Subject: Buildable humanoid robot for schools

Hello,

We supply construction kits to a large school-equipment group, and every year's price talks start from last year's price. For the next catalogue they want a lead model: a humanoid robot on omni wheels that pupils of ten and over build themselves and then program. We expect to sell 10,000 a year. It sits in the middle of the price range: it must feel solid, but each extra part will be questioned.

It must drive in any direction without turning first, at 0.25 m/s or more, on hard floors and short carpet, and notice an obstacle ahead. The head turns at least 50° to each side and shows expressions. Both arms rise at least 80° forwards and sideways in under a second with 20 g in the hand, and the elbows bend 80°. The fingers can be posed by hand.

With its arms down it should stand within a 250 mm circle, be no taller than 380 mm and weigh no more than 1.4 kg. It must not topple on a board tipped 15° in any direction. Pupils will pick it up by the head or by one arm. We need two hours on a charge at an average of 5 W, on the 7.4 V that our other models use. It stays indoors; EN 71-1 and EN IEC 62115 apply.

Everything must build together with the beams that pupils already own: 10 mm thick, with 6 mm holes at a 10 mm pitch and 7.4 mm counterbores that leave 8 mm between them. Please add a small carrying case for up to 0.5 kg of loose pieces.

Our maker is a plastics moulder with hand-assembly benches. Its tools may have slides, but no unscrewing or collapsing cores, and it has no paint line.

Kind regards

---

**What has to be carried, pushed and survived**

At the 1.4 kg limit the robot weighs 14 N. On carpet I allow 10 % rolling resistance and 1 m/s² of acceleration, together 2.8 N. An arm is estimated at 85 g, with its centre at most 70 mm from the shoulder, and the fingertips reach 149 mm. Held level with 20 g in the hand, it needs 0.83 N × 70 mm + 0.20 N × 149 mm = 0.09 N m. Being picked up by the head or an arm puts the robot's whole weight through every joint on the way.

**Four wheels, because three topple**

Three omni wheels save a drive and always touch the floor. The base weighs 0.5 kg with its centre 40 mm up, and all above the deck 0.7 kg at 210 mm: (0.5 × 40 + 0.7 × 210)/1.2 puts the centre of mass at 140 mm. Head, chest, servos and distance sensor pull forwards with 5.0 kg mm and the controller with its battery backwards with 3.8 kg mm, which leaves it 1 mm off the middle; I allow 5 mm. Both arms held level with 20 g in each hand bring it to 19 mm out and 153 mm up. Three wheels pushed out to the 250 mm circle have their inner contacts at a radius of 105 mm, so the nearest tipping edge is 52 mm out: (52 − 19)/153 gives 12°, under the 15° asked. Four wheels with inner contacts at 92 mm put that edge 65 mm out and give 17°. The price is a fourth drive and a rigid base that can lift a wheel on an uneven floor. How much unevenness its flex takes up must still be worked out.

The deck and all four struts are one ABS moulding, so no joint comes between the axles.

**Drives that just miss each other**

Each drive lies along its own leg, pointing inwards. It is 59.4 mm long and 29.8 mm wide. With the foot's inner face at a radius of 75 mm, the end caps stop 15.6 mm from the middle and clear the neighbouring drives by 1 mm at the corners. The opening between them takes the plugs.

A bought 130-size motor gives 6.5 mN m; through a 64:1 planetary gearbox at 73 % that is 0.30 N m peak, with 0.10 N m rated. In the worst direction only two wheels drive, and each needs 2.8 N × 30 mm / 2 = 0.042 N m. At 90 rpm the tread moves at 0.28 m/s.

The wheel hangs outside the foot on a PA6 cross axle. If two wheels carry the estimated 1.2 kg, 5.9 N acts up to 29 mm from the bearing: 171 N mm on a section modulus of some 16 mm³, or 11 MPa.

**A wheel that does not thump**

Six rollers in a single row would let the 60 mm wheel drop 1.1 mm at every gap. Two rows set half a pitch apart close the gaps: each tread covers about 29° of its 30° share. The treads are TPE, moulded over acetal cores that turn on 2 mm steel pins. The pins lie in grooves between two ABS plates, which are then welded, so no deep cross holes are needed.

**One servo for seven joints**

Neck, shoulders and elbows share one servo, so each of its parts is made 70,000 times a year. Its small N20 motor gives 2.2 mN m. With three gear stages (53:1) it would stall at about 0.09 N m, no more than the arm needs. A fourth stage makes 269:1 and, at 70 %, 0.4 N m peak and 0.15 N m rated, at 120°/s.

At peak the output teeth carry 0.4 N m / 6.75 mm = 59 N. With module 0.5, a 3.8 mm face and a form factor of 0.3 that is about 100 MPa, too much for acetal. The four gears behind the motor's brass pinion are therefore metal-injection-moulded steel. The output shaft runs in two plain bores 12 mm apart.

At the shoulder roll joint and the elbow, a forked bracket holds the servo on both faces. The shoulder pitch servo holds its bracket on one face only. A ring on its bracket stands 0.3 mm off the servo's cap and lands there when the arm is forced.

**Pins, beams and coloured skins**

The customer's hole fixes the pin: a 5.86 mm shank, a 7.2 mm collar and 6.66 mm barbs. Each leg bends 0.33 mm on its way through; for a leg 1.5 mm thick and 7.7 mm long that is 1.3 % strain, and 2.0 % in the long pin's 6.1 mm legs; acetal snaps in frequent use are allowed 2 to 4 %.

Two 130 mm posts rise from the deck and carry flat chest and waist frames. Drives and servos have the same holes, so pupils place them like beams. Panels then cover the frames. With no paint line, each colour is its own moulding.

**Head and hands**

Two 8 × 8 LED matrices make the expressions. The face tips down 22°. The head stands on a toothed turntable and turns on an axle with two bearings in the neck block; a clip under the block keeps the axle from lifting out. A press fit alone could let the head slip off the axle, so a 1.2 mm steel pin, which the benches press in before the helmet closes, runs across head socket and axle. Snatched up at five times its weight, the robot pulls with 70 N: 14 MPa where the pin bears on the ABS socket, and 4 MPa in the 16 mm² that its hole leaves of the axle's 23 mm². The hole lies near the axle's end, where the socket has already taken most of the bending and torque. Each finger has one joint, held by the friction of an O-ring. Driven fingers would add motors that the brief does not ask for.

**What moulding asks of the shapes**

At 10,000 sets, every plastic piece is injection moulded. Most walls are 1.5 to 2 mm, with about 0.6° of draft. Slides form the side holes. No thread is moulded: screws form their own, the battery door's screws enter bought inserts in the shell, and the output gear is tapped after sintering.

**Power and leads**

The bought 7.4 V, 1.6 Ah pack holds 11.8 Wh, or 2.4 hours at 5 W. All eleven motors stalled draw 4 × 1 A + 7 × 0.9 A = 10.3 A, under the 15 A fuse. Each motor has a resettable fuse of its own. The battery door needs a screwdriver, and its screws stay in it.

Four drive leads and the distance sensor's lead rise through a 32 × 22 mm window in the deck and climb the controller's right edge, clear of the battery door. The servo leads enter from above. Drives have plugs of 6 poles and servos of 3, while the distance sensor and the face have 4, so pupils can tell these three kinds of plug apart, though two of the same kind can be swapped: the shell still needs a mark at each port.

**Building and repair**

The benches deliver closed, tested modules. The pupil starts with the chassis, then adds the ultrasonic sensor, drives and wheels, posts, shoulder servos, frames and controller. The neck, panels, arms and head follow. A drive or servo comes out again by its pins and screws.

**Against the brief**

- Any direction at 0.25 m/s: met at rated speed, 0.28 m/s in the slowest direction. Carpet: to be tested.
- Obstacle ahead: a 40 kHz ultrasonic pair under the deck's front edge; range to be tested.
- Head 50°: met, 60°. Expressions: met.
- Arms 80° in under a second with 20 g: 90° of travel, and 80° takes 0.7 s at rated speed. Met by calculation.
- Elbow 80°: 90° inwards, but met only with the arm lifted. The fingers of a hanging arm meet the body before that, so the program must raise it first. With the arm hanging the 80° are missed, and the buyer has yet to say whether that will do.
- Fingers posed by hand: met. Whether their friction holds 20 g is to be tested.
- 250 mm circle: met, 226 mm. Height 380 mm: met, 338 mm.
- Mass 1.4 kg: estimated at 1.2 kg, to be weighed.
- 15° board: met by calculation, to be tested. With the arms down, (65 − 5)/140 gives 23°. Both arms held level towards the heavier side move 170 g by up to 70 mm, which shifts the centre of mass by 10 mm outwards and as much upwards, and leaves (65 − 15)/150 or 18°. With 20 g in each hand, 149 mm out and 255 mm up, it lies (15 × 1.2 + 149 × 0.04)/1.24 = 19 mm out and (150 × 1.2 + 255 × 0.04)/1.24 = 153 mm up, and (65 − 19)/153 leaves 17°.
- Lifting by head or arm: to be tested. The pin that locks the head on its axle loads the ABS socket to 14 MPa, of some 40 at yield. Hung by one hand, the robot forces the shoulder onto its end stop with about 14 N × 80 mm = 1.1 N m, nearly three times the servo's peak: gears, stop and bracket must first be worked out for that.
- Two hours at 5 W, 7.4 V: met with a new pack. Aged to 80 % it gives 1.9 hours; ask the buyer whether a spare pack will then do.
- EN 71-1 and EN IEC 62115: to be tested.
- Existing beams: met as drawn, with 6 mm holes at a 10 mm pitch and 7.4 mm counterbores 8 mm apart.
- Case with 0.5 kg: to be tested. It takes small pieces and the posts but not the chassis. A flat handle with 6 mm under it would not let a finger in, so the bow leaves 20 mm under it and 36 mm between its legs, room for two of a pupil's fingers at some 15 mm each. The grip is to be tried with pupils' hands.
- Tools without unscrewing or collapsing cores, and no paint: met.
- Price: not costed. The 62 plastic shapes are a heavy tooling bill, to be quoted and set against the price before release.

Other points: the arms have no brake and rely on their gearing when power is off; whether it holds them is to be worked out. There is no separate emergency stop, only the power switch and a stop key. The servo-horn screws need thread lock, which must come as a dry coating, and the neck clip is small for a pupil's fingers, so the kit must gain a tool for it.

design.py (build123d, millimetres) builds the pieces and their assembly, and ends with product, the parts list, where each made piece names the folder of its shop programs. Part 1 of 3:

FILE: design.py
"""Humanoid kit robot on four omni wheels: seven servos, four wheel drives, beams and snap pins on one grid."""

import math
from itertools import product as pairs

from build123d import *


ADD, CUT, KEEP, ASIDE = Mode.ADD, Mode.SUBTRACT, Mode.INTERSECT, Mode.PRIVATE
SIDES = (1, -1)
DRAFT = 0.6
SLOPE = math.tan(math.radians(DRAFT))
WALL = 1.8

# The kit's grid, pins and axles
P = 10
HALF = 4.95  # half a beam
HOLE, MOUTH, LAND = 6, 7.4, 4  # pin hole, its counterbore, half the length between the counterbores
CROSS_HOLE, END_HOLE, HOLE_MOUTH = 5.96, 5.92, HOLE + 2 * SLOPE * LAND
PIN, COLLAR, BARB, PIN_SLOT, PIN_LEG = 5.86, 7.2, 6.66, 2.8, 8.5  # barbs, slot and its depth
BEAD, BRIDGE = 6.3, (11.9, 13.1)  # of the long pin
GRIP, CRUSH = 0.08, 0.2  # interference of plain seats, and of crush ribs
GATE_FLAT = 0.4  # keeps a gate's vestige off a running face
STUD_DEPTH = 4.5
AXLE, AXLE_ARM = 5.9, 2.7
WHEEL_AXLE, NECK_AXLE = 41, 57.5
END_PLAY = 0.15  # at the thrust faces of wheels and neck

# Base: r is measured from the middle along a leg
LEG_ANGLES = (-45, 45, 135, 225)
AXLE_Z, DECK_Z = 30, 100
LEG_HALF, FOOT_R = 15, 75
KNEE, HIP = (FOOT_R, 50), (48.2, DECK_Z)  # r and z at the ends of a strut's outer face
STRUT_UNDER = ((69, 40), (46.2, 82))
STRUT_WEB, STRUT_ROOT = 3, 44.5
STRUT_LEAN = math.degrees(math.atan2(HIP[1] - KNEE[1], KNEE[0] - HIP[0]))
DECK_HALF, DECK_CORNER = 44.6, 49.2
DECK_HOLES = [p for k in (-1, 0, 1) for s in SIDES for p in ((k * P, s * 4 * P), (s * 4 * P, k * P))]
DECK_HOLES += [(s * 3 * P, k * P) for s in SIDES for k in range(3)] + [(s * P, -3 * P) for s in SIDES]
DECK_WINDOW = (-16, 16, 8, 30)  # way for the leads
COVER_L, COVER_W, COVER_H = 69.4, 31, 6
COVER_TAB, COVER_TABS = (1.8, 7), [(s * 6, y) for s in SIDES for y in (14, 50)]

# Omni wheel
WHEEL_R, ROWS_R, ROLLERS = 30, (92.3, 104.3), 6
ROLLER_D, ROLLER_L, ROLLER_PIN, ROLLER_PIN_L = 11.5, 16.6, 2, 22  # pin
ROLLER_R = WHEEL_R - ROLLER_D / 2
CORE_D, CORE_RIB, TREAD_L = 5.6, (7, 3), 16  # the hard core, and the rib that keys the tread on it
AXLE_COLLAR = 9  # keeps the rollers 1.4 off the foot
RIM_R, RIM_H, HUB_D, HUB_H = 28.8, 3.4, 12, 5.7
RING_IN, RING_OUT, SPOKE_W, SPOKE_OFFSET = 12, 15.5, 2.8, 3.7
HUB_PEG, HUB_PEG_R, PIN_SEAT = 2.4, 23, ROLLER_PIN + 0.06  # studs that are welded ultrasonically, and the pins' seats
WHEEL_POSE = (33, 47, 28, 38)

# Leads end in keyed plugs that hold by friction, with moulded grips that stand 8 to 9 out of the housings
LEAD_D, PLUG_SEAT = 1.6, 1.4
PORT, MODULE_PORT = (2, 3.9, 4.5, 6), (1.25, 3, 3.7, 4.7)  # JST PH at the controller, Molex PicoBlade at the modules: pitch, length beyond the poles, width, height
PORT_ROW = 0.55  # from the middle of a JST PH socket to its pins
PORT_GRIP, DRIVE_GRIP, SENSOR_GRIP = 10, 8, 11.5

# Wheel drive: z runs outward from its front face
DRIVE_W, DRIVE_H, DRIVE_L, DRIVE_CAP = 29.8, 19.9, 57.4, 2
DRIVE_HOLES = (-5, -15, -25)
DRIVE_SCREWS, DRIVE_SCREW_SEAT = [(s * 11.4, -6.4) for s in SIDES], -0.3
COUPLING_D, COUPLING_L, COUPLING_SOCKET = 8.6, 13.3, 6.3
GEARBOX_D, GEARBOX_Z, GEARBOX_RATIO = 16, (-28.5, -13.5), 64
MOTOR_Z, MOTOR_D, MOTOR_FLATS = (-53.5, -28.5), 20, 15  # a 130 motor
ENCODER_Z, ENCODER_SOCKET, ENCODER_HOLE, MAGNET_Z = -53.7, (0, 5.2), 2.6, (-57.7, -56.2)
MAGNET_WELL = (6.4, MAGNET_Z[0] - 0.4)
MOTOR_TABS, MOTOR_POSTS = [(s * 8, 0) for s in SIDES], [(s * 7, -5.1) for s in SIDES]
BOARD_T = 1

# Servo: z is the output axis, the body hangs toward -y
SERVO_HALF, SERVO_TOP, SERVO_END, SERVO_FACE, SERVO_SPLIT, SERVO_BOSS = 10.5, 10, -25, 16, 8, 17.1
SERVO_WALL, SERVO_ROOM_END = 1.25, -19.45
LUG, LUG_HOLES = 14.95, (0, -2 * P)
SLOT_NECK, SLOT_HEAD, SLOT_LIP, SLOT_ROOF = 8, 13.2, -23.2, -20.7
SHELF = (0.8, 2.8)
STAGES = ((0.5, 9, 27), (0.4, 11, 34), (0.3, 9, 51), (0.25, 9, 46))  # module, pinion, wheel; from the output back to the motor
SHIFT, BACKLASH = 0.4, 0.08
WHEEL_LEVELS = ((8.3, 12.1), (6.2, 8.1), (4.6, 6), (3, 4.3))
LAY_ANGLE, MOTOR_ANGLE = -98, -51.5
LAY_PIN, LAY_PIN_L, LAY_SEAT, OUTPUT_D, OUTPUT_SOCKET = 1.2, 14, 1.3, 8.4, 13.4
STEM, STEM_FLAT, STEM_END, STEM_BOSS = 2.4, 2, -2.4, 5.6  # the output's inner journal, which runs in the frame and only turns the potentiometer
N20_L, N20_BOSS, N20_TAGS = 15, (5, 0.8), (3.8, 1.5)  # the motor's can; its rear bearing; its tags, from the axis and out of the can
GATE_WELL = (2.2, 0.3)  # keeps a gear's gate under its face
SERVO_SCREWS, SERVO_DOWELS = ((7.5, 7), (-7.5, -17.4)), ((-7.5, 7), (8.6, -22.3))
SERVO_SCREW_SEAT, SERVO_LEAD, SLEEVE_D = -13.5, (-3, -17.6), 2.4
POT_Z, LEAD_PAD, MOTOR_PADS = -3.7, (-4.4, -7.1), ((2.2, -7.1), (5, -7.1))
POT_W, BOARD_POSTS = 9, ((7.4, -6.6), (-3.5, 6.6))
OUTPUT_END, HORN_SEAT, HORN_TOP, OUTPUT_THREAD, OUTPUT_PILOT = 17.4, 19.6, 20.4, 3.6, 4.3
IDLER_SEAT, IDLER_SCREW_SEAT = -16.1, -18.5
STOP_LUG, STOP_ANGLE, STOP_D = 16, 115, 15.8  # half the output's lug, and the cap's stops from the middle: 99 degrees each way
LUG_GAP, LUG_RIM, LUG_SLITS = (-14.4, -5.6), (1.6, 1.2), (-4.45, -15.55)  # the pocket between two lugs, height and thickness of its rims, and the slit beside each hole

# Arm
SHOULDER = (4 * P, 0, 255)  # middle of the servo that swings it
ROLL_OUT, ROLL_DOWN, UPPER_ARM = 27.5, 20, 51
FORK_IN, FORK_OUT, FORK_WEB, CHEEK_SEAT, CHEEK_BEVEL = 17.2, 20.2, 2.6, 19.3, 0.7
SHOULDER_HUB, SHOULDER_RING = 12, (15, 18, 0.3)  # the ring's diameters, and its gap to the servo's cap, on which it lands when the arm is forced
SHOULDER_PLATE = ((3.5, 9.5), (18, 9.5, 1.5), (36.5, -10.5, 1.5), (36.5, -29, 2), (19.5, -29, 1.5), (3.5, -12))  # outward from the hub, and up
ELBOW_HALF, ELBOW_TOP, ELBOW_END = 12.3, 24.4, -9
SHIELD_W, SHIELD_H = 22, 3.8
ARM_POSE, FOREARM_POSE, FINGER_POSE, THUMB_POSE = 3.7, -12, 25, 65
FINGER_AF, KNUCKLE_D, KNUCKLE_PIN, KNUCKLE_BORE, FINGER_L, TIP_L = 8.8, 9.4, 6.8, 5.2, 15, 18
KNUCKLE_FLANGE, KNUCKLE_SEAT, FINGER_FOLD, THUMB_LIFT = 7.8, 3.6, 95, 61
FRICTION_RING, RING_GLAND = (6.5, 1), (8.3, 1.2)  # O-ring in each knuckle
FINGER_NIB, FINGER_NOTCH = 0.75, (9, 5.1)  # keep a finger from turning on its pin

# Torso
POST_X, POST_CELLS, FRAME_Y = 3 * P, 13, -2 * P
WAIST_Z, BELT_Z, RIB_Z, TOP_Z = 125, 155, 195, 255
CHEST_BARS = (((-40, RIB_Z), (40, RIB_Z)), ((-40, TOP_Z), (40, TOP_Z)), ((-40, RIB_Z), (-40, TOP_Z)), ((40, RIB_Z), (40, TOP_Z)), ((40, 245), (50, 245)), ((-50, 245), (-40, 245)))
WAIST_BARS = (((-POST_X, BELT_Z), (POST_X, BELT_Z)), ((0, WAIST_Z - P), (0, BELT_Z)), ((-2 * P, WAIST_Z), (2 * P, WAIST_Z)))
PANEL_Y, PANEL_IN = -25, 5.15  # the face that the panels are pinned to; their inner edge
CHEST_ROWS = ((149, 11, 37, 8, 39.4), (238, 17, 51.5, 11.5, 54), (261, 18, 51.7, 12.5, 54.2))  # z, crease, shoulder x and height, edge
CHEST_FRONT, CHEST_BOSS, CHEST_PEG = 20, (50, 245), (2 * P, RIB_Z)
CHEST_HEM = ((PANEL_IN, 150.3), (42, 159.4))
CHEST_SEAMS = (((38.5, 262), (38.5, 229), (19.5, 217.5), (17.5, 214), (14.5, 160)), ((42.5, 262), (42.5, 227), (22.5, 215), (20.5, 211.5), (17.5, 160)))
WAIST_ROW, WAIST_FRONT, WAIST_BACK, WAIST_ENDS = (14, 33, 1, 35.5), 10, -5, (DECK_Z + 0.3, BELT_Z - P / 2 - 0.3)
COLLAR_Z, COLLAR_END, COLLAR_PIN = 260, 52, (-37.8, 264.1)
COLLAR_ROWS = ((PANEL_IN, -46, 269.6), (COLLAR_END, -39.6, 270.2))  # x, front, top
COLLAR_BACK = -24.5

# Neck and head
NECK = (0, -P, 225)  # middle of its servo
NECK_TOP, NECK_HALF, NECK_FRONT, NECK_BACK = 279, 15, -20.5, -1
NECK_PINS = [(s * P, TOP_Z) for s in SIDES]
NECK_CLIP, NECK_AXLE_Z = (5, 11, 0.7), NECK[2] + OUTPUT_SOCKET + 0.3  # DIN 6799 clip under the block: groove, outside, thickness
NECK_CLIP_Z = TOP_Z - HALF - END_PLAY - NECK_CLIP[2]
CROWN_TEETH, CROWN_MODULE, CROWN_H = 20, 1.2, 6
HEAD_PIN_L, HEAD_PIN_Z = 10, NECK_TOP + 0.2 + CROWN_H + 7  # locks the head on its axle, 4 under the axle's end
EYES, FACE_TILT = (0, -39, 306.4), 22
EYE, EYE_X = 20, 15
FACE_HALF, FACE_TOP, FACE_CHIN, FACE_DEPTH = 28, 18, -24, 13
FACE_SCREWS, FACE_TABS, FACE_BOARD_Z, FACE_SOCKET, FACE_SCREW_SEAT = ((0, 12), (0, -12)), (10, -12), -6.6, (15, 0), -14.3
SOCKET_TONGUE, SOCKET_Y = (7, 2.6), -18.2
HELMET_HALF, HELMET_RIM, HELMET_EDGE, HELMET_Z = 35.4, 32.6, 12.5, 280.6
ROOF = ((-70, 325.6), (-38, 335.8, 30), (-12, 335.8, 24), (22, 280))
BROW, CHEEK = (-57.2, 329.7), (-37.4, HELMET_Z)
NAPE = (10, 299)  # the back is open under it
FIN = ((12, HELMET_Z - 0.6), (29, 289, 9), (40, 317, 1), (14, 317, 1))
HELMET_POSTS, HELMET_SPIGOT, HELMET_SCREW_SEAT = ((-21, 324), (-11, 311)), 3.6, -5  # two screws from the right side
CREST_HALF, CREST_T, CREST_END, CREST_PEG = 18.5, 2.4, -16, (9, -29)

# Controller: z runs rearward from the posts
BOX_AT, BOX_W, BOX_L, BOX_SPLIT, BOX_D = (0, 5, 175), 70, 110, 22, 32
BOX_PINS = [(s * POST_X, y) for s in SIDES for y in (-50, 10)]
BOARD_SCREWS, END_SCREWS = [(s * 28, y) for s in SIDES for y in (38, 1.6)], [(s * 20, -50.8) for s in SIDES]
BOX_SCREWS = BOARD_SCREWS + END_SCREWS
MAIN_BOARD, MAIN_Z, MAIN_T, BOX_SCREW_SEAT = (-32, 32, -8.4, 52), 23.4, 1.6, 18.4
SERVO_PORTS = [(9 * k, 48.6) for k in range(-3, 4)]
MOTOR_PORTS = [(15 * (k - 1.5), -5) for k in range(4)]
SENSOR_PORTS = [(20.5, 27.5), (20.5, 20)]
PORTS = ((3, SERVO_PORTS), (4, SENSOR_PORTS), (6, MOTOR_PORTS))
KEYS = [(10 * k - 15, 7) for k in range(4)]
KEYPAD_PEGS = [(s * 21.5, 7) for s in SIDES]
SCREEN, POWER_SWITCH, CHARGE_LAMP = (0, 27.5), (19.5, 36), (28, 19)
USB_MOUTH, USB, USB_WINDOW = (33, 11), (7.35, 8.94, 3.26), (13.2, 3.7)  # USB-C, for charging and programs; the window takes a plug of 12.35 x 6.5
HEADER, HEADER_Y = (2, 8), 8.2  # pitch and height of a pin header, and its poles; its place on the charge board
CHARGE_BOARD, CHARGER_AT, CHARGER_PINS = (-9.4, 9.4, -7.6, 9.8), (4.4, 27.4), [((k - (HEADER[1] - 1) / 2) * HEADER[0], HEADER_Y) for k in range(HEADER[1])]
HEADER_PINS = [(CHARGER_AT[0] - x, CHARGER_AT[1] + y) for x, y in CHARGER_PINS]  # the charge board hangs face down under the main board
PACK, PACK_Y, PACK_Z = (52, 26, 23), -31.2, 5.4
BAY, BAY_NOTCH, BAY_WALL = (-27.2, 27.2, -45.4, -10.6), (-1, 23), 1.45  # 1.2 round the pack, and room for its connector
PACK_PLUG, PACK_PLUG_Y = (11.5, 5.4, 15.4), -13.8  # each half of an XT30 (2+2) pair, which lies on edge beside the pack
PACK_PINS, SENSE_PINS = [(3, 1.2), (-2, 1.2)], [(9.6, 4), (9.6, 6.4)]  # plus and minus; cell tap and thermistor
DOOR_T, FOAM = 1.6, (20, 10, 3)
DOOR_SCREWS, DOOR_WAIST, DOOR_CLIP, DOOR_WELL = [(s * 30.6, -28) for s in SIDES], 5.2, (1.5, 4, 0.4), 4.6  # waisted screws, which clips keep in the door

# Ultrasonic sensor: z runs forward from its pegs
SONAR_AT, SONAR_W, SONAR_H, SONAR_FRONT, SONAR_BACK = (0, -3 * P, 80.2), 48, 19.5, 6, -12
CAN_D, CAN_X, CAN_Z = 16, 11, (-4.5, 7.5)
SONAR_SCREWS, SONAR_SOCKET = ((0, 5), (0, -5)), (11, -4.6)

# Carrying case: it stands on its hinged side, y up, z from the tub's floor to the lid
CASE_AT, CASE_TURN = (53, 104), 29
CASE_L, CASE_H, CASE_R, CASE_SEAM, CASE_D, CASE_WALL, CASE_BAND = 156, 100, 16, 34, 46, 1.6, 1
CASE_AXIS, LATCH_X, LATCH_W, LATCH_Z, KNUCKLE = CASE_H / 2 + 3.4, 43, 15, 39, 4.4
HANDLE_X, HANDLE_Z, FOOT_X, FOOT_Z, STUD = 28, 17, 54, 11, 3.6
LATCH_OPEN, LID_OPEN = 200, 195
CATCH, CATCH_LEAN = 11.8, 0.25  # from the latch's pin to the tub's catch, whose face lies square to that line


def polar(r, degrees, centre=(0, 0)):
    return centre[0] + r * math.cos(math.radians(degrees)), centre[1] + r * math.sin(math.radians(degrees))


def centres(stage):
    return stage[0] * (stage[1] + stage[2]) / 2


LAY = polar(centres(STAGES[0]), LAY_ANGLE)
SERVO_MOTOR = polar(centres(STAGES[3]), MOTOR_ANGLE, LAY)
ACROSS = Plane((0, 0, 0), x_dir=(0, 1, 0), z_dir=(1, 0, 0))  # sketches y and z, extrudes along x
UPRIGHT = Plane.XZ  # sketches x and z, extrudes along -y
STRUT_FACE = Plane((KNEE[0], 0, KNEE[1]), x_dir=(0, 1, 0), z_dir=(math.sin(math.radians(STRUT_LEAN)), 0, math.cos(math.radians(STRUT_LEAN))))
FACE = Plane(EYES, x_dir=(1, 0, 0), z_dir=(0, -math.cos(math.radians(FACE_TILT)), -math.sin(math.radians(FACE_TILT))))


# ---------------------------------------------------------------- sketches and features that many pieces share


def outline(*corners):
    """A polygon; a corner's third number is its radius."""
    with BuildSketch() as sketch:
        area = sum(a[0] * b[1] - a[1] * b[0] for a, b in zip(corners, corners[1:] + corners[:1]))
        Polygon(*[c[:2] for c in corners[:: 1 if area > 0 else -1]], align=None)
        for x, y, radius in (c for c in corners if len(c) > 2 and c[2]):
            fillet(sketch.vertices().sort_by_distance((x, y, 0))[0], radius)
    return sketch.sketch


def rect(x0, x1, y0, y1, radius=0):
    return outline((x0, y0, radius), (x1, y0, radius), (x1, y1, radius), (x0, y1, radius))


def pads(width, height, radius=0, spots=((0, 0),)):
    return Sketch([(Pos(*spot) * rect(-width / 2, width / 2, -height / 2, height / 2, radius)).face() for spot in spots])


def discs(d, spots=((0, 0),)):
    with BuildSketch() as sketch:
        with Locations(*spots):
            Circle(d / 2)
    return sketch.sketch


def bars(width, *runs):
    """Round-ended strips, each from one point to another."""
    with BuildSketch() as sketch:
        for a, b in runs:
            SlotCenterPoint(((a[0] + b[0]) / 2, (a[1] + b[1]) / 2), b, width)
    return sketch.sketch


def cross(more=0, across=AXLE):
    """The section of the kit's axles."""
    with BuildSketch() as sketch:
        Rectangle(2 * across, AXLE_ARM + more)
        Rectangle(AXLE_ARM + more, 2 * across)
        Circle((across + more) / 2, mode=KEEP)
    return sketch.sketch


def cross_grip():
    """A hole for an axle, with four flats that bite its tips."""
    return cross(0.04) & pads(AXLE - CRUSH, AXLE - CRUSH)


def sector(inner, outer, *spans):
    """Parts of a ring between two diameters, each from one angle to another."""
    return Sketch([((discs(outer) - discs(inner)) & outline((0, 0), polar(outer, a), polar(outer, b))).face() for a, b in spans])


def flatted(d, over):
    """A shaft with one flat."""
    return discs(d) & rect(-d, d, -d, over - d / 2)


def teeth(module, count, shift):
    """Involute teeth of 20 degrees, the first on +x."""
    angle = math.radians(20)
    pitch = module * count / 2
    base, root = pitch * math.cos(angle), pitch - module * (1.25 - shift)
    tip = pitch + module * (1 + shift - 0.15 * (shift > 0))
    thick = module * (math.pi / 2 + 2 * shift * math.tan(angle)) - BACKLASH / 2
    start = base if base > root + 0.04 else root

    def flank(r, k, side):
        at = math.acos(min(base / r, 1))
        half = thick / (2 * pitch) + math.tan(angle) - angle - math.tan(at) + at
        return polar(r, 360 * k / count + side * math.degrees(half))

    edges, radii = [], (start, (start + tip) / 2, tip)
    for k in range(count):
        edges += [Edge.make_three_point_arc(*[flank(r, k, side) for r in radii]) for side in SIDES]
        edges += [Edge.make_line(flank(tip, k, -1), flank(tip, k, 1)), Edge.make_line(flank(root, k, 1), flank(root, k + 1, -1))]
        edges += [Edge.make_line(flank(root, k, side), flank(start, k, side)) for side in SIDES if start > root]
    face = Face(Wire(edges))
    return face if face.normal_at().Z > 0 else -face


def prism(sketch, z0, z1, mode=ADD, draft=DRAFT, plane=Plane.XY):
    """Extrudes a sketch from z0, where it has its size, to z1; it narrows on the way by the draft."""
    start, way, solids = plane.offset(z0), plane.z_dir * (z1 - z0), []
    for face in sketch.faces():
        solid = Solid.extrude(start * face, way)
        if draft:
            walls = [f for f in solid.faces() if abs(f.normal_at().dot(plane.z_dir)) < 0.5]
            solid = solid.draft(walls, Plane(start.origin, z_dir=way), draft)
        solids.append(solid)
    return solids if mode == ASIDE else add(solids, mode=mode)


def block(sketch, z0, z1, mode=ADD, plane=Plane.XY):
    """The same without draft: shallow steps, faces that a slide forms, and bought parts."""
    return prism(sketch, z0, z1, mode, 0, plane)


def turned(profile, planes=(Plane.XY,), mode=ADD):
    """Revolves a profile of (diameter, z) about the z axis of each plane."""
    rim = [(d / 2, 0, z) for d, z in profile]
    solid = Solid.revolve(Face(Wire.make_polygon([(0, 0, rim[0][2]), *rim, (0, 0, rim[-1][2])])), 360, Axis.Z)
    solids = [plane * solid for plane in planes]
    return solids if mode == ASIDE else add(solids, mode=mode)


def at(spots, z=0, way=1):
    return [Plane((*spot, z), x_dir=(1, 0, 0), z_dir=(0, 0, way)) for spot in spots]


def posts(d, spots, z0, z1, mode=ADD):
    """Round bosses or cored holes, d across at z0 and drafted toward z1."""
    return turned([(d, z0), (d - 2 * SLOPE * abs(z1 - z0), z1)], at(spots), mode)


def pin_holes(planes, d=HOLE, out=HALF + 0.1, mode=CUT, draft=DRAFT):
    """The kit's hole about each plane's origin: a waist, and a counterbore at each end for a collar or barb."""
    slope = math.tan(math.radians(draft))
    half = [(d + 2 * slope * LAND, LAND), (MOUTH, LAND), (MOUTH + 2 * slope * (out - LAND), out)]
    return turned([(w, -z) for w, z in half[::-1]] + [(d, 0)] + half, planes, mode)


def stud_holes(planes, depth=STUD_DEPTH, d=HOLE, mode=CUT):
    """The outer end of that hole, under a face at each plane."""
    mouth = d + 2 * SLOPE * LAND
    return turned([(MOUTH, 0.6), (MOUTH, LAND - HALF), (mouth, LAND - HALF), (mouth - 2 * SLOPE * (depth - 1), -depth)], planes, mode)


def ribbed_pegs(planes, d, length, slope=SLOPE):
    """Pegs under each plane, for holes of d at the mouth: four crush ribs take up the tolerance of both mouldings."""

    def cone(more):
        return [(d + more, 0), (d + more - 2 * slope * (length - 0.5), 0.5 - length), (d - 0.8, -length)]

    turned(cone(-0.06), planes)
    for plane in planes:
        add(turned(cone(CRUSH), [plane], ASIDE)[0] & block(pads(0.8, 2 * d) + pads(2 * d, 0.8), -length, 0, ASIDE, plane)[0])


def press_pegs(planes, root, length=4.3):
    """Hollow pegs that press into the kit's holes under each plane, on tubes that rise by root."""
    turned([(8.4 + 2 * SLOPE * root, root), (8.4, 0)], planes)
    ribbed_pegs(planes, HOLE + 2 * SLOPE * HALF, length)
    turned([(3.8, -length - 0.1), (3.8 - 2 * SLOPE * (length + root), root - 1)], planes, CUT)


def snap_peg(plane, reach=P):
    """A peg along the plane's z, with a collar, and a pair of barbs on a split tip, which let go at 40 to 60 N; the split runs along its x."""
    turned([(COLLAR, 0), (COLLAR, 0.9), (PIN, 0.9), (PIN, reach - 0.4), (PIN - 0.5, reach - 0.1)], [plane])
    rings = [[(PIN - 0.2, reach - 1.09), (BARB, reach - 0.81), (BARB, reach - 0.7), (PIN - 0.6, reach - 0.1)]]
    slots = bars(PIN_SLOT, ((0, P - PIN_LEG + PIN_SLOT / 2), (0, reach + 2)))
    if reach > P:  # a bridge keeps a long peg's legs short; behind it the walls of a window carry a low bead for the middle layer
        rings.append([(PIN - 0.2, P - 1.5), (BEAD, P - 0.7), (BEAD, P - 0.5), (PIN - 0.2, P + 0.4)])
        slots = rect(-PIN_SLOT / 2, PIN_SLOT / 2, P - PIN_LEG, BRIDGE[0], 0.6) + rect(-PIN_SLOT / 2, PIN_SLOT / 2, BRIDGE[1], reach + 2, 0.6)
    for ring in rings:
        add(turned(ring, [plane], ASIDE)[0] & block(pads(4, 8), 0, reach, ASIDE, plane)[0])
    block(slots, -4, 4, CUT, Plane(plane.origin, x_dir=plane.y_dir, z_dir=plane.x_dir))


def lying(origin, way):
    """A plane whose z lies level along way and whose x points up."""
    return Plane(origin, x_dir=(0, 0, 1), z_dir=way)


def carried(place, plane):
    return Plane(place * plane.location)


def cells(count):
    return [((k - (count - 1) / 2) * P, 0) for k in range(count)]


def hourglass(middles, wide):
    """The two pockets between neighbouring holes."""
    shapes = [outline((-0.5, 1.2 * s), (0.5, 1.2 * s), (wide, 3.7 * s), (-wide, 3.7 * s)) for s in SIDES]
    return Sketch([(place * shape).face() for place in middles for shape in shapes])


def lofted(sections, planes):
    return Solid.make_loft([(plane * section).face().outer_wire() for section, plane in zip(sections, planes)], ruled=True)


# ---------------------------------------------------------------- beams, pins and axles


def make_pin():
    with BuildPart() as pin:
        for s in SIDES:
            snap_peg(lying((0, 0, 0), (s, 0, 0)))
    return pin.part


def make_long_pin():
    with BuildPart() as pin:
        snap_peg(lying((0, 0, 0), (1, 0, 0)), 2 * P)
        snap_peg(lying((0, 0, 0), (-1, 0, 0)))
    return pin.part


def make_stud_pin():
    with BuildPart() as pin:
        snap_peg(lying((0, 0, 0), (1, 0, 0)))
        turned([(COLLAR, 0), (COLLAR, 0.9)], [lying((0, 0, 0), (-1, 0, 0))])
        ribbed_pegs([lying((-0.9, 0, 0), (1, 0, 0))], HOLE_MOUTH, 3.4, 0)
        block(pads(2.6, 2.4, 0.6, [(-2, 0)]), -4, 4, CUT)
    return pin.part


def axle(length, dimpled):
    with BuildPart() as rod:
        block(cross(), 0, length, plane=ACROSS)
        turned([(AXLE - 1, 0), (AXLE + 1, 1), (AXLE + 1, length - 1), (AXLE - 1, length)], [ACROSS], KEEP)
        if dimpled:
            turned([(2.1, -0.1), (2.1, 3)], [lying((length, 0, 0), (-1, 0, 0))], CUT)
    return rod.part


def collar_span():
    """Along the wheel axle, from the foot to the inner hub."""
    start = FOOT_R - COUPLING_SOCKET
    return FOOT_R + P + END_PLAY - start, ROWS_R[0] - HUB_H - start


def make_wheel_axle():
    with BuildPart() as rod:
        add(axle(WHEEL_AXLE, True))
        block(discs(AXLE_COLLAR), *collar_span(), plane=ACROSS)
    return rod.part


def make_neck_axle():
    """A clip in its groove lies under the neck block and holds the head down."""
    groove, _, thick = NECK_CLIP
    low = NECK_CLIP_Z - NECK_AXLE_Z
    with BuildPart() as rod:
        add(axle(NECK_AXLE, False))
        block(discs(AXLE), low - 1.2, low + thick, plane=ACROSS)
        block(discs(P) - discs(groove), low, low + thick + 0.05, CUT, ACROSS)
        block(discs(LAY_PIN + 0.1, [(HEAD_PIN_Z - NECK_AXLE_Z, 0)]), -P, P, CUT)  # for the head's pin
    return rod.part


def frame_cells(runs):
    """The holes of a flat frame, and the places of the pockets between them."""
    holes, middles = set(), []
    for a, b in runs:
        count = round(math.dist(a, b) / P)
        holes |= {(a[0] + (b[0] - a[0]) * k / count, a[1] + (b[1] - a[1]) * k / count) for k in range(count + 1)}
        middles += [Pos(*a) * Rot(0, 0, 90 * (a[0] == b[0])) * Pos((k + 0.5) * P, 0) for k in range(count)]
    return sorted(holes), middles


def flat_frame(runs, pocketed=SIDES, draft=DRAFT):
    """Round-ended bars with one row of holes, pocketed from both faces or from the back alone."""
    holes, middles = frame_cells(runs)
    with BuildPart() as frame:
        for s in SIDES:
            prism(bars(2 * HALF - 0.1, *runs), 0, s * HALF, draft=draft)
        pin_holes(at(holes), draft=draft)
        for s in pocketed:
            prism(hourglass(middles, 1.9), s * (HALF + 0.1), s * 0.9 if len(pocketed) > 1 else -s * 3, CUT)
    return frame.part


def make_beam_11():
    return flat_frame([((-5 * P, 0), (5 * P, 0))], (-1,))


def make_beam_3():
    return flat_frame([((-P, 0), (P, 0))])


def make_chest_frame():
    return flat_frame(CHEST_BARS)


def make_waist_frame():
    return flat_frame(WAIST_BARS, draft=0.8)


def make_spacer():
    with BuildPart() as ring:
        turned([(9.7, -HALF), (9.8, 0), (9.7, HALF)])
        pin_holes([Plane.XY])
    return ring.part


def side_planes(spots):
    return [lying((x, 0, 0), (0, 1, 0)) for x, _ in spots]


def end_planes(count):
    return [lying((s * (count * P / 2 - P / 2 + HALF), 0, 0), (s, 0, 0)) for s in SIDES]


def square_beam(count):
    """Holes on all six sides; the barbs of an end pin spring into a window behind the last hole."""
    end = (count - 1) * P / 2
    with BuildPart() as beam:
        Box(2 * (end + HALF), 2 * HALF, 2 * HALF)
        chamfer(beam.edges().filter_by(Axis.Z), 0.4)
        pin_holes(at(cells(count)))
        pin_holes(side_planes(cells(count)), CROSS_HOLE)
        stud_holes(end_planes(count), P - 0.4, END_HOLE)
        webs = {s * (end - P / 2) for s in SIDES}
        for s in SIDES:
            prism(pads(2.1, 7, 0.4, [(x, 0) for x in webs]), s * HALF, 0, CUT)
            block(pads(5, 5.6, 0, [(x, 0) for x in webs]), s * LAND, s * P, CUT)
            if count > 3:
                prism(hourglass([Pos(x, 0) for x, _ in cells(count - 3)], 1.05), s * (HALF + 0.1), s * 0.9, CUT)
    return beam.part


def make_post():
    return square_beam(POST_CELLS)


def make_square_beam_7():
    return square_beam(7)


def finger_notches(mode):
    """Two seats for the fingers' nibs, which open into the end holes' counterbores."""
    seats = block(pads(*FINGER_NOTCH, 0, cells(3)[::2]), FINGER_NIB + 0.1 - HALF, -P, ASIDE, UPRIGHT)
    seats += block(pads(2, FINGER_NOTCH[1], 0, [(s * (P + LAND + 1), 0) for s in SIDES]), -2.5, -P, ASIDE, UPRIGHT)
    return seats if mode == ASIDE else add(seats, mode=mode)


def make_square_beam_3():
    with BuildPart() as beam:
        add(square_beam(3))
        finger_notches(CUT)
    return beam.part


def make_square_beam_2():
    return square_beam(2)


def make_wrist_beam():
    with BuildPart() as beam:
        for s in SIDES:
            prism(bars(2 * HALF, ((-P, 0), (P, 0))), 0, s * HALF)
        pin_holes(at(cells(3)))
        pin_holes(side_planes(cells(3)[::2]), CROSS_HOLE)
        for s in SIDES:
            prism(hourglass([Pos(x, 0) for x, _ in cells(2)], 1.05), s * (HALF + 0.1), s * 0.9, CUT)
    return beam.part


def make_waist_beam():
    """Four holes, and a fifth across them in the foot."""
    with BuildPart() as beam:
        for s in SIDES:
            prism(bars(2 * HALF, ((-3 * P, 0), (2 * P, 0))), 0, s * HALF)
        block(bars(2 * HALF + 0.02, ((-2 * P, 0), (3 * P, 0))), -P, P, KEEP, UPRIGHT)
        pin_holes(at(cells(5)[1:]))
        pin_holes(side_planes(cells(5)[:1]))
        prism(hourglass([Pos(x, 0) for x, _ in cells(4)[1:]], 1.9), -HALF - 0.1, 3, CUT)
    return beam.part


# ---------------------------------------------------------------- base


def strut_r(z, under=0):
    """Where a strut's outer face, or a face that far under it, is at height z."""
    return KNEE[0] - (z - KNEE[1]) / math.tan(math.radians(STRUT_LEAN)) - under / math.sin(math.radians(STRUT_LEAN))


def deck_holes():
    return [polar(math.hypot(x, y), math.degrees(math.atan2(y, x)) - 45) for x, y in DECK_HOLES]


def deck_outline(inset=0):
    a, b = DECK_CORNER - inset, (DECK_HALF - inset) * math.sqrt(2) - DECK_CORNER + inset
    return outline((a, -b), (a, b), (b, a), (-b, a), (-a, b), (-a, -b), (-b, -a), (b, -a))


def slot_wedge(x, y, s):
    """Half of a slot for a cover's tab, which opens upward (s = 1) or downward: the two meet on its diagonal."""
    end, deep, middle = s * COVER_TAB[1] / 2, s * (STRUT_WEB / 2 + 0.1), -STRUT_WEB / 2
    return STRUT_FACE * block(outline((y - end, middle - deep), (y - end, middle + deep), (y + end, middle + deep)), x - 1.5, x + 1.5, ASIDE, ACROSS)[0]


def chassis_leg():
    """A ribbed channel that slopes down to the foot, which carries the drive and the axle."""
    low, top = AXLE_Z - P, AXLE_Z + P + 0.05
    with BuildPart() as leg:
        side = outline((FOOT_R + 0.25, low), (FOOT_R + P, low), (FOOT_R + P, KNEE[1]), KNEE, HIP, (STRUT_ROOT - 0.2, DECK_Z),
                       (STRUT_ROOT, STRUT_UNDER[1][1]), STRUT_UNDER[1], (STRUT_UNDER[0][0], top), (FOOT_R + 0.04, top))
        block(side, -2 * LEG_HALF, 2 * LEG_HALF, plane=UPRIGHT)
        prism(rect(0, 100, -LEG_HALF, LEG_HALF), low, DECK_Z + 1, KEEP)
        prism(rect(STRUT_ROOT - 0.3, 47.4, -14.4, 14.4), DECK_Z - P + 0.02, DECK_Z - 1, draft=-DRAFT)
        under_web = block(outline((strut_r(30, STRUT_WEB), 30), (strut_r(110, STRUT_WEB), 110), (20, 110), (20, 30)), -20, 20, ASIDE, UPRIGHT)[0]
        for (r0, r1, z), s in pairs(((46.1, 53.4, 66), (54.7, 62, 51), (63.3, FOOT_R - 0.1, 39)), SIDES):
            add(prism(rect(r0, r1, s * 0.55, s * 13), z, DECK_Z - 2, ASIDE)[0] & under_web, mode=CUT)
        outer = ACROSS.offset(FOOT_R + P)
        prism(rect(-12.8, 12.8, AXLE_Z + 4.9, KNEE[1] - 2.4, 1), 0.1, -8, CUT, plane=outer)  # cored from behind the wheel
        prism(rect(-12.8, 12.8, low + WALL, AXLE_Z - 4.9, 1), 0.1, -8, CUT, plane=outer)
        turned([(MOUTH, 0.1), (MOUTH, -1.9), (HOLE + 0.17, -1.9), (HOLE, -P)], [outer.shift_origin((FOOT_R + P, s * P, AXLE_Z)) for s in SIDES], CUT)
        turned([(HOLE + 0.8, 0.1), (HOLE + 0.3, -0.4), (HOLE + 0.1, -P)], [outer.shift_origin((FOOT_R + P, 0, AXLE_Z))], CUT)
        prism(rect(FOOT_R - 1, FOOT_R + 0.3 + GATE_FLAT, -2.5, 2.5), low - 0.1, low + 5, CUT)  # clears the drive's gate
        posts(5, [(FOOT_R + 5.6, k * 9) for k in (-1, 0, 1)], KNEE[1] + 0.1, KNEE[1] - 2.6, CUT)
        for (x, y), s in pairs(COVER_TABS, SIDES):
            middle = STRUT_FACE.from_local_coords((x, y, -STRUT_WEB / 2)).Z
            add(slot_wedge(x, y, s) & prism(pads(200, COVER_TAB[0] - 0.06, 0, [(0, x)]), middle - s * 5, middle + s * 5, ASIDE, -DRAFT)[0], mode=CUT)
    return leg.part


def make_chassis():
    """Deck and four struts in one moulding; the legs lie on its x and y axes."""
    leg = chassis_leg()
    with BuildPart() as chassis:
        prism(deck_outline(), DECK_Z - P, DECK_Z)
        prism(deck_outline(WALL), DECK_Z - P, DECK_Z - 2, CUT)
        posts(10.6, deck_holes(), DECK_Z - 1, DECK_Z - P + 0.05)
        add(prism(deck_outline(), DECK_Z - P, DECK_Z, ASIDE), mode=KEEP)
        block(pads(2 * P, 27.6, 0, [(s * (STRUT_ROOT + P), 0) for s in SIDES]) + pads(27.6, 2 * P, 0, [(0, s * (STRUT_ROOT + P)) for s in SIDES]), 0, DECK_Z, CUT)
        add([Rot(0, 0, 90 * k) * leg for k in range(4)])
        pin_holes(at(deck_holes(), DECK_Z - P / 2))
        block(Rot(0, 0, -45) * rect(*DECK_WINDOW, 4), DECK_Z - 3, DECK_Z + 1, CUT)
    return chassis.part


def make_strut_cover():
    w, low, high = COVER_W / 2, 1, 1 + COVER_L

    def plan(inset):
        a = w - inset
        return outline((3 - a, low + inset, 1.5), (a - 3, low + inset, 1.5), (a, low + inset + 4, 3), (a, high - inset, 7 - inset), (-a, high - inset, 7 - inset), (-a, low + inset + 4, 3))

    with BuildPart() as cover:
        prism(plan(0), 0.05, COVER_H)
        chamfer(cover.faces().sort_by(Axis.Z)[-1].edges(), 1)
        prism(plan(1.6), 0, COVER_H - 2, CUT)
        block(rect(-P, P, high - 4, high + 1), 0, 1.6, CUT)  # clears the beams on the deck
        for s in SIDES:  # a sunk facet along each flank
            block(outline((s * 8.3, 21), (s * 8.3, 54), (s * 13.8, 59), (s * 13.8, 15)), COVER_H - 0.5, COVER_H + 1, CUT)
        thick, long = (v + 2 * SLOPE * (COVER_H - WALL) for v in COVER_TAB)
        prism(pads(thick - 0.04, long, 0, COVER_TABS), COVER_H - WALL, 0.1 - STRUT_WEB)
        chamfer([edge for face in cover.faces().group_by(Axis.Z)[0] for edge in face.edges()], 0.3)
        prism(pads(thick + CRUSH, 1, 0, COVER_TABS), COVER_H - WALL, 0.6 - STRUT_WEB)
    return cover.part


def spokes():
    return bars(SPOKE_W, *[(polar(SPOKE_OFFSET, 60 * k + 120), polar(HUB_PEG_R, 60 * k + 33)) for k in range(ROLLERS)])


def hub_plate(way):
    """Half of one row, on one side of the roller pins: six lugs, a ring and tangential spokes."""
    turns = [Rot(0, 0, 360 * k / ROLLERS) for k in range(ROLLERS)]
    gap = ROLLER_L / 2 + 0.15
    pocket = outline((RING_OUT, -5.2, 2), (RING_OUT, 5.2, 2), (20, gap, 2), (33, gap), (33, -gap), (20, -gap, 2))
    window = outline((6.4, 0.4, 0.7), (RING_IN, 4.5, 0.7), (RING_IN, -3.6, 0.7), (7, -2.2, 0.7))
    with BuildPart() as plate:
        turned([(2 * RIM_R, 0), (2 * RIM_R - 0.3, way * 1.3), (2 * RIM_R - 1.4, way * 2.5), (2 * RIM_R - 3.6, way * RIM_H)])
        rib = prism(spokes(), way, way * 5.2, ASIDE)[0]
        add(rib & turned([(2 * HUB_PEG_R + 4, 0), (2 * HUB_PEG_R + 4, way * 3), (HUB_D, way * 5.1)], mode=ASIDE)[0])
        posts(HUB_D, [(0, 0)], 0, way * (HUB_H if way > 0 else (ROWS_R[1] - ROWS_R[0]) / 2))
        prism(Sketch([(turn * shape).face() for turn in turns for shape in (pocket, Rot(0, 0, 18) * window)]), 0, way * 6, CUT, -DRAFT)
        turned([(PIN_SEAT, -ROLLER_PIN_L / 2 - 0.1), (PIN_SEAT, ROLLER_PIN_L / 2 + 0.1)], [carried(turn, lying((ROLLER_R, 0, 0), (0, 1, 0))) for turn in turns], CUT)
        prism(cross_grip(), 0, way * 7, CUT, -DRAFT)
        pegs = [polar(HUB_PEG_R, 60 * k + 30) for k in range(ROLLERS)]
        if way > 0:
            turned([(HUB_PEG + GRIP, 0.5), (HUB_PEG + GRIP, -1.8), (HUB_PEG - 0.5, -2.1)], at(pegs))
        else:
            block(discs(HUB_PEG, pegs), 0, -2.3, CUT)
    return plate.part


def make_hub_face():
    return hub_plate(1)


def make_hub_back():
    return hub_plate(-1)


def core_profile():
    half = [(CORE_RIB[0], CORE_RIB[1] / 2), (CORE_D, CORE_RIB[1] / 2), (CORE_D - 0.2, ROLLER_L / 2)]
    return [(d, -z) for d, z in half[::-1]] + half


def make_roller_core():
    """Runs on the steel pin; its ends stand out of the tread and take the thrust."""
    bore = ROLLER_PIN + 0.2
    with BuildPart() as core:
        turned(core_profile())
        turned([(bore + 0.16, -ROLLER_L / 2), (bore, 0), (bore + 0.16, ROLLER_L / 2)], mode=CUT)
    return core.part


def make_roller():
    """The tread, moulded over the core; its flank is an arc of the wheel's circle."""
    half = TREAD_L / 2
    end = math.sqrt(WHEEL_R**2 - half**2) - ROLLER_R
    with BuildPart() as roller:
        with BuildSketch(Plane.XZ) as section:
            with BuildLine():
                ThreePointArc((end, -half), (ROLLER_D / 2, 0), (end, half))
                Polyline((end, half), (0, half), (0, -half), (end, -half))
            make_face()
            fillet(section.vertices().group_by(Axis.X)[-1], 0.6)
        revolve(axis=Axis.Z)
        turned(core_profile(), mode=CUT)
    return roller.part


# ---------------------------------------------------------------- wheel drive


def drive_side_planes(s):
    return [lying((s * DRIVE_W / 2, 0, z), (s, 0, 0)) for z in DRIVE_HOLES]


def drive_top_planes():
    return [lying((s * P, DRIVE_H / 2, z), (0, 1, 0)) for s in SIDES for z in DRIVE_HOLES]


def drive_side_holes(s, mode=CUT):
    """Blind sockets for stud pins, the pockets between them, and a blind window for the barbs of the front pin."""
    side = lying((s * DRIVE_W / 2, 0, 0), (s, 0, 0))
    holes = stud_holes(drive_side_planes(s), d=CROSS_HOLE, mode=ASIDE)
    holes += prism(hourglass([Pos(z - P / 2, 0) for z in DRIVE_HOLES[:2]], 1.9), 0.1, -STUD_DEPTH, ASIDE, plane=side)
    holes += block(hourglass([Pos(0, 0)], 1.9) & rect(-P, -0.8, -P, P), 0.1, -0.6, ASIDE, side)
    holes += prism(rect(-P - 1.05, 0.15 - P, -3.7, 3.7), 0.1, P - 3.2 - DRIVE_W / 2, ASIDE, 0.5, side)
    holes += block(rect(-P - 2.4, -P, -2.2, 2.2), 0.1, LAND - HALF, ASIDE, side)  # opens into the counterbore
    return holes if mode == ASIDE else add(holes, mode=mode)


def drive_top_holes(mode=CUT):
    top = lying((0, DRIVE_H / 2, 0), (0, 1, 0))
    holes = stud_holes(drive_top_planes(), STUD_DEPTH - 0.1, mode=ASIDE)
    holes += prism(hourglass([Pos(z - P / 2, s * P) for z in DRIVE_HOLES[:2] for s in SIDES], 1.9), 0.1, -2.8, ASIDE, plane=top)
    return holes if mode == ASIDE else add(holes, mode=mode)


def drive_coring(mode=CUT):
    """Pockets in the underside"""
    return prism(pads(8.4, 2.6, 0.6, [(z - 0.5, s * 12) for z in DRIVE_HOLES for s in SIDES]), 0.1, -4.8, mode, plane=lying((0, -DRIVE_H / 2, 0), (0, -1, 0)))


def make_drive_case():
    with BuildPart() as case:
        block(pads(DRIVE_W, DRIVE_H, 0.6), -DRIVE_L, 0)
        prism(pads(DRIVE_W - 2.5, DRIVE_H - 2.6, 0.8), -DRIVE_L, -2, CUT, 0.5)
        prism(pads(26.8, 8.6), -1.5, 0.1 - P)
        posts(11.4, [(0, 0)], -1.5, 0.1 - P)
        for s in SIDES:  # ribs that close the sockets off from the motor's room
            prism(rect(s * 5.6, s * 14, -4.9, 9.3), -1.5, -P - 2.2, draft=0.5)
            prism(outline((s * 9.1, -4.9), (s * 14, -4.9), (s * 14, 9.3), (s * 5.1, 9.3), (s * 5.1, 6.2), (s * 6.9, 4.1), (s * 9.1, 4.1)), -1.5, GEARBOX_Z[0] + 0.1, draft=0.5)
            prism(rect(s * 6, s * 14, -4.9, 9.3) - discs(MOTOR_D), -1.5, GEARBOX_Z[0] - 1, draft=0.5)
        for s, t in pairs(SIDES, SIDES):  # rails that centre the gearbox, stop the motor's face and take its torque on the flats
            prism(rect(s * 4.9, s * 6.3, t * 6.15, t * 9.4), -1.5, GEARBOX_Z[0] + 0.1, draft=0.5)
            prism(rect(s * 4.4, s * 6.6, t * (MOTOR_FLATS / 2 - 0.18), t * 9.3), -1.5, MOTOR_Z[0] + 2, draft=0.5)
        for x, y in DRIVE_SCREWS:
            prism(outline((x * 0.8, -9.4), (x * 0.8, y + 2.3, 2), (x * 1.26, y + 2.3), (x * 1.26, -9.4)), -1.5, 2 - DRIVE_L, draft=0.5)
        posts(1.6, DRIVE_SCREWS, 1.9 - DRIVE_L, 9 - DRIVE_L, CUT)
        turned([(COUPLING_D + 0.1, 0.1), (COUPLING_D + 0.3, -P + 0.4), (COUPLING_D + 0.9, -P)], mode=CUT)
        turned([(MOUTH, 0.1), (MOUTH, -1.9), (HOLE + 0.16, -1.9), (HOLE, -P)], at([(s * P, 0) for s in SIDES]), CUT)
        for s in SIDES:
            drive_side_holes(s)
            block(discs(MOUTH, [(s * P, 0)]) & pads(4, 4.4, 0, [(s * 13, 0)]), -1, -3.2, CUT)  # opens into the first side hole
        drive_top_holes()
        drive_coring()
    return case.part


def make_drive_cap():
    """Closes the case; its posts pass the board and hold the motor's can forward. z = 0 is its inner face."""
    with BuildPart() as cap:
        block(pads(DRIVE_W, DRIVE_H, 0.6), -DRIVE_CAP, 0)
        block(pads(DRIVE_W - 2.7, DRIVE_H - 2.8, 0.8) - pads(DRIVE_W - 5.1, DRIVE_H - 5.2) - pads(14, 6, 0, [(0, 7)]), 0, 1.2)
        block(discs(4.4, DRIVE_SCREWS) & pads(DRIVE_W - 2.8, DRIVE_H - 2.9, 0.8), 0, 2)
        posts(2.4, MOTOR_POSTS, -0.5, DRIVE_L + MOTOR_Z[0] - 0.1)
        block(discs(MAGNET_WELL[0]), DRIVE_L + MAGNET_WELL[1], 1, CUT)
        block(discs(2.2, DRIVE_SCREWS), -1, 3, CUT)
        block(discs(4.1, DRIVE_SCREWS), -3, DRIVE_SCREW_SEAT, CUT)
        block(port_outline(MODULE_PORT, 6, 0.8, [ENCODER_SOCKET]), -3, 1, CUT)
    return cap.part


def make_drive_coupling():
    """Pulled, its flange lands on the case; pushed, its hub lands on the gearbox's face before the shaft bottoms."""
    with BuildPart() as coupling:
        turned([(COUPLING_D - 0.7, 0), (COUPLING_D - 0.1, -0.3), (COUPLING_D + 0.1, -P), (10.6, -P), (10.6, -P - 1.4), (7, -P - 1.4), (7, -COUPLING_L)])
        prism(cross_grip(), -COUPLING_SOCKET, 0.1, CUT, -DRAFT)
        block(flatted(3.04, 2.54), -COUPLING_SOCKET - 0.9, -COUPLING_L, CUT)
    return coupling.part


def make_gearbox_housing():
    with BuildPart() as housing:
        turned([(GEARBOX_D - 0.1, GEARBOX_Z[0]), (GEARBOX_D - 0.1, GEARBOX_Z[1])])
        turned([(6.1, GEARBOX_Z[0]), (6.1, GEARBOX_Z[0] + 1.5), (13, GEARBOX_Z[0] + 1.5), (13, GEARBOX_Z[1] - 2), (3.06, GEARBOX_Z[1] - 2), (3.06, GEARBOX_Z[1])], mode=CUT)
    return housing.part


def make_gearbox_sun():
    with BuildPart() as sun:
        block(discs(4.6) - discs(2), GEARBOX_Z[0] + 1.8, GEARBOX_Z[0] + 5.5)
    return sun.part


def make_gearbox_carrier():
    with BuildPart() as carrier:
        turned([(12.6, GEARBOX_Z[0] + 1.7), (12.6, GEARBOX_Z[1] - 2.1), (3, GEARBOX_Z[1] - 2.1), (3, GEARBOX_Z[1] + 0.2)])
        block(flatted(3, 2.5), GEARBOX_Z[1], -COUPLING_SOCKET - 1.5)
        block(discs(4.9), GEARBOX_Z[0], GEARBOX_Z[0] + 5.8, CUT)
    return carrier.part


def motor_can(d, flats, z0, z1, shaft, nose):
    with BuildPart() as can:
        block(discs(d) & pads(d + 1, flats), z0, z1)
        block(discs(nose), z1, z1 + 1.2)
        block(discs(0.78 * flats), z0 + 2.4, z1 - 1, CUT)
        block(discs(shaft + 0.04), z0 - 1, z1 + 2, CUT)
    return can.part


def motor_rotor(flats, z0, z1, shaft, tail, nose):
    with BuildPart() as rotor:
        block(discs(0.78 * flats - 0.5), z0 + 4.6, z1 - 1.8)
        block(Sketch([(Rot(0, 0, 120 * k) * rect(0.2 * flats, flats, -0.5, 0.5)).face() for k in range(3)]), z0, z1, CUT)
        block(discs(0.3 * flats), z0 + 2.5, z1 - 1.1)
        block(discs(shaft), tail, nose)
    return rotor.part


def make_wheel_motor_can():
    with BuildPart() as can:
        add(motor_can(MOTOR_D, MOTOR_FLATS, *MOTOR_Z, 2, 6.1))
        block(pads(2.4, 3, 0, MOTOR_TABS), MOTOR_Z[0], ENCODER_Z)
        block(discs(1.2, MOTOR_TABS), ENCODER_Z, ENCODER_Z - 2)
    return can.part


def make_wheel_motor_rotor():
    return motor_rotor(MOTOR_FLATS, *MOTOR_Z, 2, MAGNET_Z[0], GEARBOX_Z[0] + 5.5)


def make_encoder_magnet():
    with BuildPart() as magnet:
        block(discs(5.4) - discs(1.98), *MAGNET_Z)
    return magnet.part


def make_encoder_board():
    with BuildPart() as board:
        block(outline((-5.4, -7.8), (5.4, -7.8), (5.4, -3.5, 1), (9, -3.5), (10, -2.5), (10, 8.2, 1), (-10, 8.2, 1), (-10, -2.5), (-9, -3.5), (-5.4, -3.5, 1)), 0, BOARD_T)
        block(discs(ENCODER_HOLE) + discs(1.3, MOTOR_TABS), -1, 2, CUT)
    return board.part


# ---------------------------------------------------------------- servo


def servo_outline():
    return rect(-SERVO_HALF, SERVO_HALF, SERVO_END, SERVO_TOP, 1.6)


def servo_room():
    return rect(SERVO_WALL - SERVO_HALF, SERVO_HALF - SERVO_WALL, SERVO_ROOM_END, SERVO_TOP - SERVO_WALL, 0.6)


def t_slot(more=0, mouth=SERVO_END - 1):
    a, b = (SLOT_NECK + more) / 2, (SLOT_HEAD + more) / 2
    half = [(a, mouth), (a, SLOT_LIP - more / 2), (b, SLOT_LIP - more / 2), (b, SLOT_ROOF + more / 2)]
    return outline(*half, *[(-x, y) for x, y in half[::-1]])


def corner_posts(spots, reach):
    """Bosses that fill the corners of the servo's room."""
    shapes = []
    for x, y in spots:
        sx, sy = math.copysign(1, x), math.copysign(1, y)
        far = (sx * (SERVO_HALF - 0.7), SERVO_TOP - 0.7 if y > 0 else SERVO_ROOM_END - 0.6)
        shapes.append(outline((x - sx * reach, y - sy * reach, reach), (far[0], y - sy * reach), far, (x - sx * reach, far[1])).face())
    return Sketch(shapes)

def servo_cap(way):
    """The tray that both caps start from, with the T-slot for a slot peg."""
    with BuildPart() as cap:
        prism(servo_outline(), way * SERVO_SPLIT, way * SERVO_FACE)
        chamfer(cap.faces().sort_by(Axis.Z)[-(way > 0)].edges(), 0.4)
        prism(servo_room(), way * SERVO_SPLIT, way * (SERVO_FACE - SERVO_WALL), CUT)
        prism(t_slot(), way * SERVO_SPLIT, way * (SERVO_FACE + 1), CUT, -DRAFT)
        block(discs(11), way * (SERVO_FACE - 0.5), way * SERVO_BOSS)
        prism(corner_posts(SERVO_DOWELS[:1], 1.9), way * (SERVO_FACE - 1), way * SERVO_SPLIT)
        prism(corner_posts(SERVO_SCREWS, 2 if way > 0 else 2.7), way * (SERVO_FACE - 1), way * SERVO_SPLIT)
        block(discs(1.7, SERVO_DOWELS), way * SERVO_SPLIT, way * (SERVO_SPLIT + 2.2), CUT)
    return cap.part


def make_servo_front():
    above = WHEEL_LEVELS[0][1]
    with BuildPart() as cap:
        add(servo_cap(1))
        block(discs(10.4), above + 0.1, SERVO_FACE - 1)
        block(discs(3.2, [LAY]), above + 0.3, SERVO_FACE - 1)
        block(sector(9, STOP_D + 0.6, *[(90 + s * STOP_ANGLE, 90 + s * (STOP_ANGLE + 30)) for s in SIDES]), above + 0.3, SERVO_FACE - 1)  # end stops
        turned([(OUTPUT_D + 0.1, above), (OUTPUT_D, SERVO_BOSS + 0.1)], mode=CUT)
        turned([(LAY_PIN + 0.5, above + 0.2), (LAY_PIN + 0.04, above + 0.6), (LAY_PIN + 0.04, LAY_SEAT + LAY_PIN_L + 0.1)], at([LAY]), CUT)
        posts(1.36, SERVO_SCREWS, SERVO_SPLIT, SERVO_FACE - 2.2, CUT)
    return cap.part


def motor_well(more=0):
    """Room behind the motor for its rear bearing, its tags and their wires."""
    x, y = SERVO_MOTOR
    return rect(x - 4.6 - more, x + 4.6 + more, y - 3 - more, y + 6.3 + more, 3 + more)


def make_servo_back():
    x, y = SERVO_MOTOR
    with BuildPart() as cap:
        add(servo_cap(-1))
        block(motor_well(1.1), 0.5 - SERVO_FACE, -SERVO_BOSS)
        block(motor_well(), -SERVO_FACE, SERVO_WALL - SERVO_FACE, CUT)
        posts(5, [(0, 0)], -SERVO_FACE + 1, -9)
        posts(2.2, BOARD_POSTS, -SERVO_FACE + 1, POT_Z - BOARD_T - 0.1)
        block(pads(2.4, 1.4, 0.4, [(x, y + s * 3.9) for s in SIDES]), -SERVO_FACE - 0.5, SHELF[0] - N20_L - 0.2)  # hold the motor in
        turned([(HOLE + 0.6, -SERVO_BOSS - 0.1), (HOLE, -SERVO_BOSS + 0.3), (HOLE, IDLER_SEAT), (1.66, IDLER_SEAT), (1.54, -9.8)], mode=CUT)  # the idler's seat
        block(discs(3.5, SERVO_SCREWS), -SERVO_FACE - 1, SERVO_SCREW_SEAT, CUT)
        posts(2, SERVO_SCREWS, -SERVO_SPLIT, SERVO_SCREW_SEAT - 0.1, CUT)
        block(discs(SLEEVE_D, [SERVO_LEAD]), -SERVO_FACE - 1, -13, CUT)
    return cap.part


def lug_planes(s):
    return [Plane((s * LUG, y, 0), z_dir=(s, 0, 0)) for y in LUG_HOLES]


def lug_pockets(s, mode=CUT):
    """The rimmed pocket between two lugs, and the slit beside each hole."""
    (y0, y1), half, side = LUG_GAP, SERVO_SPLIT - LUG_RIM[1], Plane((0, 0, 0), x_dir=(0, 1, 0), z_dir=(s, 0, 0))
    pockets = prism(rect(y0, y1, -half, half), SERVO_HALF, LUG + 1, ASIDE, -DRAFT, side)
    pockets += block(pads(0.7, 7, 0, [(y, 0) for y in LUG_SLITS]), LUG - 0.6, LUG + 1, ASIDE, side)
    return pockets if mode == ASIDE else add(pockets, mode=mode)


def make_servo_frame():
    """The middle of the case: a shelf for motor, potentiometer, lay pin and the output's inner bearing, and four lugs."""
    with BuildPart() as frame:
        for way in SIDES:
            prism(servo_outline(), way * SERVO_SPLIT, 0, draft=-DRAFT)
        for way, z in zip((-1, 1), SHELF):
            prism(servo_room() - corner_posts(SERVO_SCREWS + SERVO_DOWELS[:1], 1.9), z, way * SERVO_SPLIT, CUT, -DRAFT)
            prism(rect(-5.8, 5.8, SERVO_END + 1.3, SLOT_ROOF, 0.5), way * SERVO_SPLIT, z, CUT)
            turned([(1.5, 0), (1.5, way * (SERVO_SPLIT + 1.5)), (1.1, way * (SERVO_SPLIT + 1.9))], at(SERVO_DOWELS))
        for s in SIDES:
            root, lug, rim = s * (SERVO_HALF - 0.6), s * LUG, s * (SERVO_HALF + LUG_RIM[0])
            low, high = LUG_GAP
            for way in SIDES:
                prism(outline((root, SERVO_END + 0.1), (lug, SERVO_END + 0.1), (lug, low), (rim, low), (rim, high), (lug, high), (lug, 4.6), (root, 7)), 0, way * SERVO_SPLIT)
            turned([(MOUTH, 0.6), (MOUTH, LAND - HALF), (HOLE_MOUTH, LAND - HALF), (HOLE_MOUTH, -3.9), (HOLE, -STUD_DEPTH)], lug_planes(s), CUT)
            lug_pockets(s)
        turned([(2.06, -SERVO_SPLIT), (1.88, 1), (2.03, SERVO_SPLIT)], at(SERVO_SCREWS), CUT)
        block(pads(POT_W + 1.9, POT_W + 1.9, 1.6) - pads(POT_W - GRIP / 2, POT_W - GRIP / 2, 0.6), SHELF[0], SHELF[0] - 2.4)  # grips the potentiometer
        block(discs(STEM_BOSS), SHELF[1], WHEEL_LEVELS[2][0] - 0.05)  # takes the output's side load, and its thrust through the second gear
        block(discs(3, [LAY]), SHELF[1], WHEEL_LEVELS[3][0] - 0.05)
        block(discs(STEM + 0.06) + discs(4.04, [SERVO_MOTOR]), 0, SERVO_SPLIT, CUT)
        block(discs(LAY_PIN - GRIP / 4, [LAY]), LAY_SEAT, 4, CUT)
    return frame.part


def make_slot_peg():
    """Slides into a cap's T-slot and gives the servo a peg on its end."""
    with BuildPart() as key:
        prism(t_slot(GRIP / 2, SERVO_END), SERVO_SPLIT + 0.05, SERVO_FACE - 0.6, draft=-DRAFT)
        block(rect(-P, P, SERVO_END, 0), 0, 2 * P, KEEP)
        snap_peg(lying((0, SERVO_END, P), (0, -1, 0)))
        prism(rect(-2.6, 2.6, SERVO_END + 0.6, SLOT_ROOF - 1.3, 0.5), SERVO_SPLIT, SERVO_FACE - 2, CUT)
    return key.part
